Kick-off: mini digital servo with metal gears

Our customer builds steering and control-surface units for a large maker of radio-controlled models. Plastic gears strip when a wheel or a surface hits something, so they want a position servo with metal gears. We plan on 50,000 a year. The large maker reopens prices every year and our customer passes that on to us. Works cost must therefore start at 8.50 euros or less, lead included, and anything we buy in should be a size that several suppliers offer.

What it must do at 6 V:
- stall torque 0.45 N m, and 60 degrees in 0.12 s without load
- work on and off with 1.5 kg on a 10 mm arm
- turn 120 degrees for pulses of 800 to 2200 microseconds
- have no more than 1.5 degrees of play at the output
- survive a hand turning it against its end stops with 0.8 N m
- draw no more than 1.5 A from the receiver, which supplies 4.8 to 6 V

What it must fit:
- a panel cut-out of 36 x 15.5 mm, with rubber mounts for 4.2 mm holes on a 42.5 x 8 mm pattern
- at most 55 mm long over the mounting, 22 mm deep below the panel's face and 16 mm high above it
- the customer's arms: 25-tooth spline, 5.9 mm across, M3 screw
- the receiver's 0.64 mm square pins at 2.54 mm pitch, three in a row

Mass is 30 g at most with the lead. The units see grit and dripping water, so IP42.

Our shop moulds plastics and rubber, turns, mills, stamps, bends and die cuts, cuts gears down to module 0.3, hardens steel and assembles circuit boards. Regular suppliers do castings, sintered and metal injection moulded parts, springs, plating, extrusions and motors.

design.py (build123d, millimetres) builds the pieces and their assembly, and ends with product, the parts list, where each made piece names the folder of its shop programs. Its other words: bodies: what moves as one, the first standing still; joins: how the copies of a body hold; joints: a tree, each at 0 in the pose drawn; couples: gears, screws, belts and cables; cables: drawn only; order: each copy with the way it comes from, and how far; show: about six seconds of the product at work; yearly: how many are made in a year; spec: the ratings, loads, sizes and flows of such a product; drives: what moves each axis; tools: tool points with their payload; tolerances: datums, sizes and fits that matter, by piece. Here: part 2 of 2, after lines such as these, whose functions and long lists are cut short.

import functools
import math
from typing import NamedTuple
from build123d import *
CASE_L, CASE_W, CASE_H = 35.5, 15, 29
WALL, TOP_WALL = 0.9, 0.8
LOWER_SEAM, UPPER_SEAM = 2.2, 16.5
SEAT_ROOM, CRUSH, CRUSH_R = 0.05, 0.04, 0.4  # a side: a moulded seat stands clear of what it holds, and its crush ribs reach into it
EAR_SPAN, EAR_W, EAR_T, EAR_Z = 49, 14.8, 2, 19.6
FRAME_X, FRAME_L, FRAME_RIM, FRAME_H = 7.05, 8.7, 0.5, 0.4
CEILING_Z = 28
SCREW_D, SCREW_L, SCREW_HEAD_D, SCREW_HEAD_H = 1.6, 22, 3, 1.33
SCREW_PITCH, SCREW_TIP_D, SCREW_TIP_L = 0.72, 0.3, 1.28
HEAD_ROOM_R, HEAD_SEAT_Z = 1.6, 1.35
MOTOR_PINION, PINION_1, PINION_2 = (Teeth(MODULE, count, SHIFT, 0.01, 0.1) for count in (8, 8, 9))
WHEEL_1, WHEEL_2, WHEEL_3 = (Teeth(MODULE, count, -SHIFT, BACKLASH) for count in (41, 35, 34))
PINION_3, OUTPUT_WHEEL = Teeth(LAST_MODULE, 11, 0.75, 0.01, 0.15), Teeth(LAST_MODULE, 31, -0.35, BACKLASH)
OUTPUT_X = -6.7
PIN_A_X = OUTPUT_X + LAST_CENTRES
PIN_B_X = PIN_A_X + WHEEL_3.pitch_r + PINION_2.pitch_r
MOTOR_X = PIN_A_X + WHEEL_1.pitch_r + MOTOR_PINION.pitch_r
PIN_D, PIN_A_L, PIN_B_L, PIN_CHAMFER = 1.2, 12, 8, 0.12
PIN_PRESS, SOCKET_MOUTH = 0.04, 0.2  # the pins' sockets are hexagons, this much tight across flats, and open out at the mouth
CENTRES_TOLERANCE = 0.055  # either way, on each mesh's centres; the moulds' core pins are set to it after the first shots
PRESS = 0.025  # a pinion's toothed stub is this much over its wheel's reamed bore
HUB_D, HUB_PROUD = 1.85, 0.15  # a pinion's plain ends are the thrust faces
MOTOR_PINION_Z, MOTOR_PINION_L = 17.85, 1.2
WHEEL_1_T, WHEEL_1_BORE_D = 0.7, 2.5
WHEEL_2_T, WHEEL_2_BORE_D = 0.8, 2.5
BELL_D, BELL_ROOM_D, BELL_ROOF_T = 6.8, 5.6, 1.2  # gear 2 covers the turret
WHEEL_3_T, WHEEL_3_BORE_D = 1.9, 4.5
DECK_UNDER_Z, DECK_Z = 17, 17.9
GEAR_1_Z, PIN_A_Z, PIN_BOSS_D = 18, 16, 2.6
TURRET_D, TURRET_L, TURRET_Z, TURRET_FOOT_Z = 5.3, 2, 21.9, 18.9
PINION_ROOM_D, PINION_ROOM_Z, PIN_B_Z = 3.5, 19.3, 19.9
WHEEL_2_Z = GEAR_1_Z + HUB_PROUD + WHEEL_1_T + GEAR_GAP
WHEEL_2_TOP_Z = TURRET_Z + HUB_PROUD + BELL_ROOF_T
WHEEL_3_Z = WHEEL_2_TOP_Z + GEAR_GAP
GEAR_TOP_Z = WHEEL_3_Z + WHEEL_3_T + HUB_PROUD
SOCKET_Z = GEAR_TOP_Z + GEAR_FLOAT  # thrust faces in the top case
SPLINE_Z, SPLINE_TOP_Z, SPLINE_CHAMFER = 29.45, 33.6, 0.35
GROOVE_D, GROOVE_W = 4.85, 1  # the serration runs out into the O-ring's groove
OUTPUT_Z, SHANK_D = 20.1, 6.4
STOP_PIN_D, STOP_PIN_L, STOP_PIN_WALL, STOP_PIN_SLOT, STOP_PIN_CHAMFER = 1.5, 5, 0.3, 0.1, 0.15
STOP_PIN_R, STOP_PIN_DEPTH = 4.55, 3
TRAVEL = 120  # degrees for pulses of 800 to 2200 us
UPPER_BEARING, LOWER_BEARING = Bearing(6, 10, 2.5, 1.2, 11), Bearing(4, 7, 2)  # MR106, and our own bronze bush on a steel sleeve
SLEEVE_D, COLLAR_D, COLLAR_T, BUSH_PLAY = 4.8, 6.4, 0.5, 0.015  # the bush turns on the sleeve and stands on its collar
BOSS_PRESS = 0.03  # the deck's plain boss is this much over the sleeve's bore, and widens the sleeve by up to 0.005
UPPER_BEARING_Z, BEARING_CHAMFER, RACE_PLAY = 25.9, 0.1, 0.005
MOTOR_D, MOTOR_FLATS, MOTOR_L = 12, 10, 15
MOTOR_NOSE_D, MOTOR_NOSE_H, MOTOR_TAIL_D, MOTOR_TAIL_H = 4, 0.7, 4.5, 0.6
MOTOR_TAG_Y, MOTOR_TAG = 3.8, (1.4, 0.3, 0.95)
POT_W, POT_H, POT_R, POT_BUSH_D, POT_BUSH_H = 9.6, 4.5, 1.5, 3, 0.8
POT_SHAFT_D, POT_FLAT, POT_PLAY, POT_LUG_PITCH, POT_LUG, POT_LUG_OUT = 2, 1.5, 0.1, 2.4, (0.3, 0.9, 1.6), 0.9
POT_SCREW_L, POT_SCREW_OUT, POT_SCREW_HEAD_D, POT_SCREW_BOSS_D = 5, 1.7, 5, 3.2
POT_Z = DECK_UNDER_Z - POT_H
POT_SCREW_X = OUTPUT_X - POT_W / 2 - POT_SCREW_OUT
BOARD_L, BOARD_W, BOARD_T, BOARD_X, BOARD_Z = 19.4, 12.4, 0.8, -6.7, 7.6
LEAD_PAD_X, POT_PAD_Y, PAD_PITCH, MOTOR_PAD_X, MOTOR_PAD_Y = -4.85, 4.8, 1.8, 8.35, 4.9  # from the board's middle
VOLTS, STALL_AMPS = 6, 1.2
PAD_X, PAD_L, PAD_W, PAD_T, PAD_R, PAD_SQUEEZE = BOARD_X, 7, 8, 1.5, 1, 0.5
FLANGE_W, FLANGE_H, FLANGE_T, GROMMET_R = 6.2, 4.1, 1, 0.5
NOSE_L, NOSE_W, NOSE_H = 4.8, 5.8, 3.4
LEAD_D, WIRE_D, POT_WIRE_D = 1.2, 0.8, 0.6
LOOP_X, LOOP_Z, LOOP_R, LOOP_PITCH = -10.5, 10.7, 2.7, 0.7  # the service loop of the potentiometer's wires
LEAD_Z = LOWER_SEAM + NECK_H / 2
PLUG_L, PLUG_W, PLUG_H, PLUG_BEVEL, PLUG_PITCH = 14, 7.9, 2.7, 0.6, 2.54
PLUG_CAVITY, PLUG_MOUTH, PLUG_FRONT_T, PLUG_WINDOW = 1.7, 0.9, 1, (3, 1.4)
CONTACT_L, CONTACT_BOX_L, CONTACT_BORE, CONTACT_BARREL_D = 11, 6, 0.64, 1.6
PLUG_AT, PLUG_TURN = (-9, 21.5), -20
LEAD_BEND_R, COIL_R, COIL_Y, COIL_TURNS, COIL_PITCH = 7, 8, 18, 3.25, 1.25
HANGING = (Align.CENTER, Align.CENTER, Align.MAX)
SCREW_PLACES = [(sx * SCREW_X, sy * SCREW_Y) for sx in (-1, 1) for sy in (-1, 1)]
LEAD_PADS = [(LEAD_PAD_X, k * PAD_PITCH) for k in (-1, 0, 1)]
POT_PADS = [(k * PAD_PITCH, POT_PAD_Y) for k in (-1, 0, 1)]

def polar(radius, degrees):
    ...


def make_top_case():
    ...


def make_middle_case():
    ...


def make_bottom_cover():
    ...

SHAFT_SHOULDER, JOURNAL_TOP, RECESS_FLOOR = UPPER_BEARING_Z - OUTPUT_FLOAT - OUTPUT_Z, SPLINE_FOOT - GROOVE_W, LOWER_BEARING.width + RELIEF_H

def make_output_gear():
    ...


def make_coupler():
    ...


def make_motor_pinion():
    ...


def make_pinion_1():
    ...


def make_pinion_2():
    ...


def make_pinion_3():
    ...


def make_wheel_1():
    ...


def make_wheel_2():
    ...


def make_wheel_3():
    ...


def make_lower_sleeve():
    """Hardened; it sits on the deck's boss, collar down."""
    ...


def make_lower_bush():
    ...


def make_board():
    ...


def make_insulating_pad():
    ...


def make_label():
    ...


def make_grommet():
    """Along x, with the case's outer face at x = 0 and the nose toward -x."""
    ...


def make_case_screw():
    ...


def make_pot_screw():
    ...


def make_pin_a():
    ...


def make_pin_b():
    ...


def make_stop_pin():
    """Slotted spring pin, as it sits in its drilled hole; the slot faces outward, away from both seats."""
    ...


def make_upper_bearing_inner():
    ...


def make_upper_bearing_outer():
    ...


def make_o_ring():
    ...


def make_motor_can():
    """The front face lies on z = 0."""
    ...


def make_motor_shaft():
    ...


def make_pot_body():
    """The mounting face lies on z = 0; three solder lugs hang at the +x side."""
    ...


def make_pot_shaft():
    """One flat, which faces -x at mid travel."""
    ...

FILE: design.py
def make_plug_housing():
    """The wires enter at x = 0."""
    with BuildPart() as plug:
        Box(PLUG_L, PLUG_W, PLUG_H, align=(Align.MIN, Align.CENTER, Align.MIN))
        chamfer(plug.edges().filter_by(Axis.X).group_by(Axis.Z)[0], PLUG_BEVEL)
        with BuildSketch(Plane.YZ):
            with Locations((0, PLUG_H / 2)):
                with GridLocations(PLUG_PITCH, 0, 3, 1):
                    Rectangle(PLUG_CAVITY, PLUG_CAVITY)
        extrude(amount=PLUG_L - PLUG_FRONT_T, mode=Mode.SUBTRACT)
        with BuildSketch(Plane.YZ):
            with Locations((0, PLUG_H / 2)):
                with GridLocations(PLUG_PITCH, 0, 3, 1):
                    Rectangle(PLUG_MOUTH, PLUG_MOUTH)
        extrude(amount=PLUG_L, mode=Mode.SUBTRACT)
        with Locations((PLUG_L / 2, 0, PLUG_H)):
            with GridLocations(0, PLUG_PITCH, 1, 3):
                Box(*PLUG_WINDOW, PLUG_H / 2, align=HANGING, mode=Mode.SUBTRACT)  # latch windows
    return plug.part


def make_plug_contact():
    """Crimp barrel from x = 0, then the socket."""
    with BuildPart() as contact:
        with BuildSketch(Plane.YZ):
            Circle(CONTACT_BARREL_D / 2)
            Circle(LEAD_D / 2, mode=Mode.SUBTRACT)
        extrude(amount=CONTACT_L - CONTACT_BOX_L)
        with BuildSketch(Plane.YZ.offset(CONTACT_L)):
            Rectangle(PLUG_CAVITY, PLUG_CAVITY)
            Rectangle(CONTACT_BORE, CONTACT_BORE, mode=Mode.SUBTRACT)
        extrude(amount=-CONTACT_BOX_L)
    return contact.part


def meshed(teeth):
    """The turn that sets a gap toward -x, where the mating gear's tooth stands."""
    return 180 + 180 / teeth.count


GROMMET_X = -CASE_L / 2
PLUG_PLACE = Location(PLUG_AT, PLUG_TURN)
CONTACT_X = PLUG_L - PLUG_FRONT_T - CONTACT_L

if __name__ == "__main__":
    case_screw, contact = make_case_screw(), make_plug_contact()
    assembly = Compound(children=[
        Location() * make_middle_case(),  # Middle case-1
        Location() * make_top_case(),  # Top case-1
        Location() * make_bottom_cover(),  # Bottom cover-1
        *[Location((x, y, HEAD_SEAT_Z), (180, 0, 0)) * case_screw for x, y in SCREW_PLACES],  # Case screw
        Location((FRAME_X, 0, CASE_H)) * make_label(),  # Label-1
        Location((OUTPUT_X, 0, OUTPUT_Z), 180) * make_output_gear(),  # Output gear-1
        Location((OUTPUT_X, 0, OUTPUT_Z + RECESS_FLOOR), 180) * make_coupler(),  # Potentiometer coupler-1
        Location((OUTPUT_X, 0, SPLINE_Z - GROOVE_W / 2)) * make_o_ring(),  # Shaft O-ring-1
        Location((OUTPUT_X - STOP_PIN_R, 0, OUTPUT_Z + STOP_PIN_DEPTH - STOP_PIN_L)) * make_stop_pin(),  # Stop pin-1
        Location((OUTPUT_X, 0, UPPER_BEARING_Z)) * make_upper_bearing_inner(),  # Upper bearing inner ring-1
        Location((OUTPUT_X, 0, UPPER_BEARING_Z)) * make_upper_bearing_outer(),  # Upper bearing outer ring-1
        Location((OUTPUT_X, 0, OUTPUT_Z)) * make_lower_sleeve(),  # Lower sleeve-1
        Location((OUTPUT_X, 0, OUTPUT_Z + COLLAR_T)) * make_lower_bush(),  # Lower bush-1
        Location((PIN_A_X, 0, PIN_A_Z)) * make_pin_a(),  # Gear pin A-1
        Location((PIN_B_X, 0, PIN_B_Z)) * make_pin_b(),  # Gear pin B-1
        Location((PIN_A_X, 0, GEAR_1_Z)) * make_pinion_1(),  # First pinion-1
        Location((PIN_A_X, 0, GEAR_1_Z + HUB_PROUD)) * make_wheel_1(),  # First wheel-1
        Location((PIN_B_X, 0, TURRET_Z), meshed(PINION_2)) * make_pinion_2(),  # Second pinion-1
        Location((PIN_B_X, 0, WHEEL_2_Z), meshed(WHEEL_2)) * make_wheel_2(),  # Second wheel-1
        Location((PIN_A_X, 0, GEAR_TOP_Z), 180) * Rot(X=180) * make_pinion_3(),  # Third pinion-1
        Location((PIN_A_X, 0, WHEEL_3_Z + WHEEL_3_T), (180, 0, 0)) * make_wheel_3(),  # Third wheel-1
        Location((MOTOR_X, 0, DECK_UNDER_Z)) * make_motor_can(),  # Motor can-1
        Location((MOTOR_X, 0, DECK_UNDER_Z)) * make_motor_shaft(),  # Motor shaft-1
        Location((MOTOR_X, 0, MOTOR_PINION_Z), meshed(MOTOR_PINION)) * make_motor_pinion(),  # Motor pinion-1
        Location((OUTPUT_X, 0, DECK_UNDER_Z)) * make_pot_body(),  # Potentiometer body-1
        Location((OUTPUT_X, 0, DECK_UNDER_Z)) * make_pot_shaft(),  # Potentiometer shaft-1
        Location((POT_SCREW_X, 0, POT_Z), (180, 0, 0)) * make_pot_screw(),  # Potentiometer screw-1
        Location((BOARD_X, 0, BOARD_Z)) * make_board(),  # Control board-1
        Location((PAD_X, 0, BOARD_Z - PAD_T)) * make_insulating_pad(),  # Insulating pad-1
        Location((GROMMET_X, 0, LEAD_Z)) * make_grommet(),  # Grommet-1
        PLUG_PLACE * make_plug_housing(),  # Plug housing-1
        *[PLUG_PLACE * Location((CONTACT_X, k * PLUG_PITCH, PLUG_H / 2)) * contact for k in (-1, 0, 1)],  # Plug contact
    ])

MOTOR = "brushed DC motor N20 12 x 10 x 15, 6 V, 22000 rpm free, stall 2.7 mN m at 1.2 A, knurled shaft"
POT = "servo potentiometer 9.6 mm, 5k linear, 220 deg, D shaft 2 x 1.5"
UPPER = "ball bearing MR106 6 x 10 x 2.5"
UP, DOWN = [0, 0, 1], [0, 0, -1]


def hinge(name, body, x, z, **more):
    return {"name": name, "type": "hinge", "on": "case", "moves": body, "at": [x, 0, z], "axis": UP, **more}


def mesh(follows, drive, small, large, between):
    return {"follows": follows, "drive": drive, "ratio": -large.count / small.count, "between": between}


def socket_flats(x, z):
    """A point on each of the two flats at the +x side of a pin's socket."""
    u, v = polar((PIN_D - PIN_PRESS) / 2, 30)
    return [[x + u, side * v, z] for side in (1, -1)]


def gear_axes(pin_a_z, pin_b_z, *seats):
    """A case seats on the upper seam; the socket of pin B and the round seats, as (x, z, diameter), are placed from the socket of pin A."""
    return {"datums": [[0, (CASE_W - TOP_WALL) / 2, UPPER_SEAM], *socket_flats(PIN_A_X, pin_a_z)],
            "features": [*[{"at": flat, "place": CENTRES_TOLERANCE} for flat in socket_flats(PIN_B_X, pin_b_z)],
                         *[{"at": [x, 0, z], "d": d, "position": 2 * CENTRES_TOLERANCE} for x, z, d in seats]]}


def stub_fit(wheel_bore_d, wheel_t):
    """A pinion's stub is turned closely, so that it stays tight in the wheel's H7 bore."""
    return {"features": [{"at": [0, 0, HUB_PROUD + wheel_t / 2], "d": wheel_bore_d + PRESS, "size": "js7"}]}


def lead_wire(k, colour):
    """One wire of the flat lead, from its pad through the grommet and the coil to its contact; k counts toward +y."""
    side, nose_x = k * LEAD_D, GROMMET_X - FLANGE_T - NOSE_L
    pad = LEAD_PADS[k + 1]
    coil_x, coil_top = nose_x - LEAD_BEND_R + COIL_R, LEAD_D / 2 + COIL_TURNS * COIL_PITCH
    way = [([BOARD_X + pad[0], pad[1], BOARD_Z], DOWN), ([GROMMET_X + WALL + FLANGE_T + 0.2, side, LEAD_Z], [-1, 0, 0]), ([nose_x, side, LEAD_Z], [-1, 0, 0]),
           ([nose_x - LEAD_BEND_R + side, LEAD_BEND_R, LEAD_Z], [0, 1, 0])]
    for angle in range(0, round(360 * COIL_TURNS) + 1, 45):
        x, y = polar(COIL_R - side, 180 - angle)
        way.append(([coil_x + x, COIL_Y + y, coil_top - COIL_PITCH * angle / 360], [*polar(1, 90 - angle), 0]))
    for x in (0, CONTACT_X + 2):
        way.append((list((PLUG_PLACE * Location((x, -k * PLUG_PITCH, PLUG_H / 2))).position), [*polar(1, PLUG_TURN), 0]))
    return {"d": LEAD_D, "finish": f"{colour} plastic", "through": [["case", *point] for point in way]}


def motor_wire(k, colour):
    x, y, tag_z = BOARD_X + MOTOR_PAD_X, k * MOTOR_PAD_Y, DECK_UNDER_Z - MOTOR_L - MOTOR_TAG[2] / 2
    bend = 4 * WIRE_D
    way = [([x, y, BOARD_Z], DOWN), ([x, y, tag_z + bend], DOWN), ([x + bend, y, tag_z], [1, 0, 0]), ([MOTOR_X - MOTOR_TAG[0] / 2, k * MOTOR_TAG_Y, tag_z], [1, 0, 0])]
    return {"d": WIRE_D, "finish": f"{colour} plastic", "through": [["case", *point] for point in way]}


def pot_wire(k, colour):
    """About 27 long: from its lug round a loop under the potentiometer to its hole, so that the board comes 10 clear of the case on it."""
    pad, r = POT_PADS[k + 1], LOOP_R - k * LOOP_PITCH
    lug = [OUTPUT_X + POT_W / 2 + POT_LUG_OUT, k * POT_LUG_PITCH, DECK_UNDER_Z - POT_H / 2 - POT_LUG[2]]
    way = [(lug, DOWN), ([OUTPUT_X, -r, LOOP_Z], [-1, 0, 0])]
    for angle in (270, 225, 180, 135, 90):
        x, y = polar(r, angle)
        way.append(([LOOP_X + x, y, LOOP_Z], [*polar(1, angle - 90), 0]))
    way.append(([BOARD_X + pad[0], pad[1], BOARD_Z + BOARD_T], DOWN))
    return {"d": POT_WIRE_D, "finish": f"{colour} plastic", "through": [["case", *point] for point in way]}


product = {
    "name": "Mini digital metal-gear servo",
    "yearly": 50000,
    "pieces": {
        "Top case": {"folder": "top_case", "material": "PA6-GF30", "finish": "black plastic"},
        "Middle case": {"folder": "middle_case", "material": "PA6-GF30", "finish": "black plastic"},
        "Bottom cover": {"folder": "bottom_cover", "material": "PA6-GF30", "finish": "black plastic"},
        "Output gear": {"folder": "output_gear", "material": "alloy steel 42CrMo4", "finish": "nickel"},
        "Potentiometer coupler": {"folder": "coupler", "material": "acetal (POM)", "finish": "white plastic"},
        "Motor pinion": {"folder": "motor_pinion", "material": "brass C360", "finish": "brass"},
        "First wheel": {"folder": "wheel_1", "material": "brass C360", "finish": "brass"},
        "First pinion": {"folder": "pinion_1", "material": "alloy steel 42CrMo4", "finish": "steel"},
        "Second wheel": {"folder": "wheel_2", "material": "alloy steel 42CrMo4", "finish": "steel"},
        "Second pinion": {"folder": "pinion_2", "material": "alloy steel 42CrMo4", "finish": "steel"},
        "Third wheel": {"folder": "wheel_3", "material": "alloy steel 42CrMo4", "finish": "steel"},
        "Third pinion": {"folder": "pinion_3", "material": "alloy steel 42CrMo4", "finish": "steel"},
        "Lower sleeve": {"folder": "lower_sleeve", "material": "alloy steel 42CrMo4", "finish": "steel"},
        "Lower bush": {"folder": "lower_bush", "material": "bronze CuSn8", "finish": "brass"},
        "Control board": {"folder": "board", "material": "FR4", "finish": "green plastic"},
        "Insulating pad": {"folder": "insulating_pad", "material": "foam", "finish": "dark grey foam"},
        "Grommet": {"folder": "grommet", "material": "TPE", "finish": "black rubber"},
        "Label": {"folder": "label", "material": "PET", "finish": "#c9c51e plastic"},
        "Case screw": {"bought": "TAPPING 1.6x22", "material": "steel", "finish": "nickel", "grams": 0.4},
        "Potentiometer screw": {"bought": "thread-forming wafer head screw 1.6 x 5, cross recess PH0", "material": "steel", "finish": "nickel", "grams": 0.25,
                                "threads": [{"male": True, "d": SCREW_D, "pitch": -SCREW_PITCH, "from": [0, 0, 0], "to": [0, 0, -POT_SCREW_L]}]},
        "Gear pin A": {"bought": "hardened and ground dowel pin 1.2 x 12", "material": "bearing steel 100Cr6", "finish": "steel", "grams": 0.105},
        "Gear pin B": {"bought": "hardened and ground dowel pin 1.2 x 8", "material": "bearing steel 100Cr6", "finish": "steel", "grams": 0.07},
        "Stop pin": {"bought": "slotted spring pin ISO 8752 1.5 x 5, heavy duty, 1.58 kN", "material": "spring steel", "finish": "steel", "grams": 0.043},
        "Shaft O-ring": {"bought": "ORING 4.8x0.8", "material": "rubber NBR", "finish": "black rubber"},
        "Upper bearing inner ring": {"bought": UPPER, "material": "bearing steel 100Cr6", "finish": "steel", "grams": 0.27},
        "Upper bearing outer ring": {"bought": UPPER, "material": "bearing steel 100Cr6", "finish": "steel", "grams": 0.3},
        "Motor can": {"bought": MOTOR, "material": "steel", "finish": "zinc steel", "grams": 6.4},
        "Motor shaft": {"bought": MOTOR, "material": "steel", "finish": "steel", "grams": 0.11},
        "Potentiometer body": {"bought": POT, "material": "PBT", "finish": "dark blue plastic", "grams": 0.8},
        "Potentiometer shaft": {"bought": POT, "material": "brass", "finish": "brass", "grams": 0.25},
        "Plug housing": {"bought": "servo plug housing, 3-way, 2.54 pitch, keyed, 3 A", "material": "PA6", "finish": "black plastic", "grams": 0.22},
        "Plug contact": {"bought": "crimp socket contact for 0.64 pins, 26 AWG, 3 A", "material": "brass", "finish": "gold", "grams": 0.07},
    },
    "bodies": {
        "case": ["Middle case-1"],
        "output": ["Output gear-1", "Potentiometer coupler-1", "Shaft O-ring-1", "Stop pin-1", "Upper bearing inner ring-1", "Lower bush-1", "Potentiometer shaft-1"],
        "third gear": ["Third wheel-1", "Third pinion-1"],
        "second gear": ["Second wheel-1", "Second pinion-1"],
        "first gear": ["First wheel-1", "First pinion-1"],
        "rotor": ["Motor shaft-1", "Motor pinion-1"],
    },
    # The upper bearing's turning ring and the lower bush only slide onto the output gear, and are shut in between its shoulders and what stands still.
    "joins": [
        ["Motor pinion-1", "Motor shaft-1", "press"],
        ["First pinion-1", "First wheel-1", "press"],
        ["Second pinion-1", "Second wheel-1", "press"],
        ["Third pinion-1", "Third wheel-1", "press"],
        ["Stop pin-1", "Output gear-1", "press"],
        ["Potentiometer coupler-1", "Output gear-1", "press"],
        ["Upper bearing outer ring-1", "Top case-1", "press"],
        ["Lower sleeve-1", "Middle case-1", "press"],
        ["Gear pin A-1", "Middle case-1", "press"],
        ["Gear pin B-1", "Middle case-1", "press"],
        ["Motor can-1", "Middle case-1", "press"],
        ["Insulating pad-1", "Control board-1", "glue"],
        ["Label-1", "Top case-1", "glue"],
        *[[f"Plug contact-{k}", "Plug housing-1", "snap"] for k in (1, 2, 3)],  # the housing's latch tongues are not drawn
    ],
    "joints": [
        hinge("output", "output", OUTPUT_X, UPPER_BEARING_Z, range=[-TRAVEL / 2, TRAVEL / 2]),  # the controller's; the hard stops lie 20 beyond each end
        hinge("third gear", "third gear", PIN_A_X, WHEEL_3_Z),
        hinge("second gear", "second gear", PIN_B_X, WHEEL_2_TOP_Z),
        hinge("first gear", "first gear", PIN_A_X, GEAR_1_Z + WHEEL_1_T),
        hinge("rotor", "rotor", MOTOR_X, DECK_UNDER_Z),
    ],
    "couples": [
        mesh("third gear", "output", PINION_3, OUTPUT_WHEEL, ["Third pinion-1", "Output gear-1"]),
        mesh("second gear", "third gear", PINION_2, WHEEL_3, ["Second pinion-1", "Third wheel-1"]),
        mesh("first gear", "second gear", PINION_1, WHEEL_2, ["First pinion-1", "Second wheel-1"]),
        mesh("rotor", "first gear", MOTOR_PINION, WHEEL_1, ["Motor pinion-1", "First wheel-1"]),
    ],
    # Peak: 2.6 mN m behind lead and bridge, times 238.7, at 78% for the greased train, less 5 mN m for the O-ring and 29 for the lower bush, is 0.45 N m. Speed: 19900 rpm under the train's own drag.
    "drives": [{"joint": "output", "by": ["Motor can-1", "Motor shaft-1"], "rated": 0.15, "peak": 0.45, "speed": 500, "brake": False}],
    # The working load is 1.5 kg on a horn at 10 from the axis; no horn is fitted, so it stands on the spline's end
    "tools": [{"on": "Output gear-1", "at": [OUTPUT_X, 0, SPLINE_TOP_Z], "payload_kg": 1.5}],
    # Rails: VBAT, 4.8 to 6 V from the receiver, 0.2 A running free and 1.2 A stalled, on the red and brown wires (26 AWG, 2.2 A; plug 3 A) to J1, with the reservoirs C1 and C5;
    #   3.3 V, under 6 mA, from the regulator U2 for the controller U1, the thermistor and the potentiometer.
    # Command: the orange wire to J1, then through R1 to U1.
    # Motor: bridge Q1 to Q4 (5 A; forward, reverse, brake and coast, each leg interlocked), C6 and C7 against brush noise, two 28 AWG wires (1.4 A) from the holes M1 to the tags.
    #   U1 brakes before it reverses, cuts the drive to a quarter after 2 s of stall, and folds it back as the thermistor R6 beside the can warms.
    # Potentiometer: three wires to the holes RV1, its wiper to C8 and U1's converter. No holding brake and no stop button: the host cuts VBAT.
    "cables": [
        lead_wire(-1, "orange"), lead_wire(0, "red"), lead_wire(1, "brown"),
        motor_wire(-1, "black"), motor_wire(1, "red"),
        pot_wire(-1, "red"), pot_wire(0, "yellow"), pot_wire(1, "black"),
    ],
    # Wiring and greasing are told at their steps, and are no steps of their own
    "order": [
        {"put": ["Middle case-1"]},
        # Teeth, bores, thrust faces and the O-ring get a plastic-safe synthetic grease as each goes in.
        {"group": "gear 1", "steps": [{"put": ["First wheel-1"]}, {"put": ["First pinion-1"], "from": UP, "travel": 3}]},
        {"put": ["@gear 1"], "path": [[0, 6, 0], [0, 0, 6]]},
        {"put": ["Gear pin A-1", "Gear pin B-1"], "from": UP, "travel": 8},
        {"put": ["Lower sleeve-1"], "from": UP, "travel": 8},
        # The potentiometer goes in at mid travel, with its three wires already on its lugs; their ends hang out of the case.
        {"put": ["Potentiometer body-1", "Potentiometer shaft-1"], "from": DOWN, "travel": 25},
        {"put": ["Potentiometer screw-1"], "from": DOWN, "travel": 16},
        {"group": "motor", "steps": [{"put": ["Motor can-1", "Motor shaft-1"]}, {"put": ["Motor pinion-1"], "from": UP, "travel": 4}]},
        {"put": ["@motor"], "from": DOWN, "travel": 20},
        {"group": "gear 2", "steps": [{"put": ["Second wheel-1"]}, {"put": ["Second pinion-1"], "from": UP, "travel": 3}]},
        {"put": ["@gear 2"], "from": UP, "travel": 10},
        {"group": "output", "steps": [
            {"put": ["Output gear-1"]},
            {"put": ["Stop pin-1"], "from": DOWN, "travel": 5},
            {"put": ["Potentiometer coupler-1"], "from": DOWN, "travel": 6},
            {"put": ["Shaft O-ring-1"], "from": UP, "travel": 6},
        ]},
        {"put": ["Lower bush-1"], "from": UP, "travel": 8},
        {"put": ["@output"], "from": UP, "travel": 11},
        {"group": "gear 3", "steps": [{"put": ["Third wheel-1"]}, {"put": ["Third pinion-1"], "from": DOWN, "travel": 3}]},
        {"put": ["@gear 3"], "from": UP, "travel": 14},
        {"group": "lid", "steps": [{"put": ["Top case-1"]}, {"put": ["Upper bearing inner ring-1", "Upper bearing outer ring-1"], "from": DOWN, "travel": 13}]},
        # The greased O-ring slips through the bearing's rounded bore and on into its own.
        {"put": ["@lid"], "from": UP, "travel": 19},
        # The lead, with the grommet threaded on it, and the five wires are soldered to the board outside the case. Once it is in, two go to the motor's tags, which stand out of the case's mouth.
        {"group": "board", "steps": [{"put": ["Control board-1"]}, {"put": ["Insulating pad-1"], "from": DOWN, "travel": 3}]},
        {"put": ["@board"], "from": DOWN, "travel": 10},
        {"put": ["Grommet-1"], "from": DOWN, "travel": 6},
        {"put": ["Bottom cover-1"], "from": DOWN, "travel": 8},
        {"put": [f"Case screw-{k}" for k in (1, 2, 3, 4)], "from": DOWN, "travel": 25},
        {"group": "plug", "steps": [{"put": ["Plug housing-1"]}, {"put": [f"Plug contact-{k}" for k in (1, 2, 3)], "from": [*polar(-1, PLUG_TURN), 0], "travel": 14}]},
        {"put": ["@plug"], "from": [0, 1, 0], "travel": 10},
        {"put": ["Label-1"], "from": UP, "travel": 6},
    ],
    "show": [{"move": {"output": 60}, "seconds": 1.2}, {"move": {"output": -60}, "seconds": 2}, {"move": {"output": 30}, "seconds": 1.2}, {"move": {"output": -30}, "seconds": 0.9}, {"move": {"output": 0}, "seconds": 0.7}],
    "tolerances": {
        "Middle case": gear_axes((DECK_UNDER_Z + DECK_Z) / 2, (PIN_B_Z + TURRET_Z) / 2, (OUTPUT_X, OUTPUT_Z + LOWER_BEARING.width / 2, LOWER_BEARING.bore + BOSS_PRESS),
                                 (MOTOR_X, DECK_UNDER_Z + MOTOR_NOSE_H, MOTOR_NOSE_D + 2 * SEAT_ROOM)),
        "Top case": gear_axes((SOCKET_Z + CEILING_Z) / 2, (SOCKET_Z + CEILING_Z) / 2, (OUTPUT_X, UPPER_BEARING_Z + UPPER_BEARING.width / 2, UPPER_BEARING.outside + 2 * SEAT_ROOM)),
        "First pinion": stub_fit(WHEEL_1_BORE_D, WHEEL_1_T),
        "Second pinion": stub_fit(WHEEL_2_BORE_D, BELL_ROOF_T),
        "Third pinion": stub_fit(WHEEL_3_BORE_D, WHEEL_3_T),
        "Lower sleeve": {"features": [{"at": [0, 0, (COLLAR_T + LOWER_BEARING.width) / 2], "d": SLEEVE_D, "size": "js7"},
                                      {"at": [0, 0, LOWER_BEARING.width / 2], "d": LOWER_BEARING.bore, "size": "H7"}]},
        "Lower bush": {"features": [{"at": [0, 0, (LOWER_BEARING.width - COLLAR_T) / 2], "d": SLEEVE_D + BUSH_PLAY, "size": "H7"}]},
    },
    "spec": {"grams": 25, "volts": VOLTS, "ip": 42, "size": [EAR_SPAN, None, SPLINE_TOP_Z], "mates": [["Output gear-1", "M3"]], "loads": [{"joint": "output", "newton_metres": 0.45}]},
}
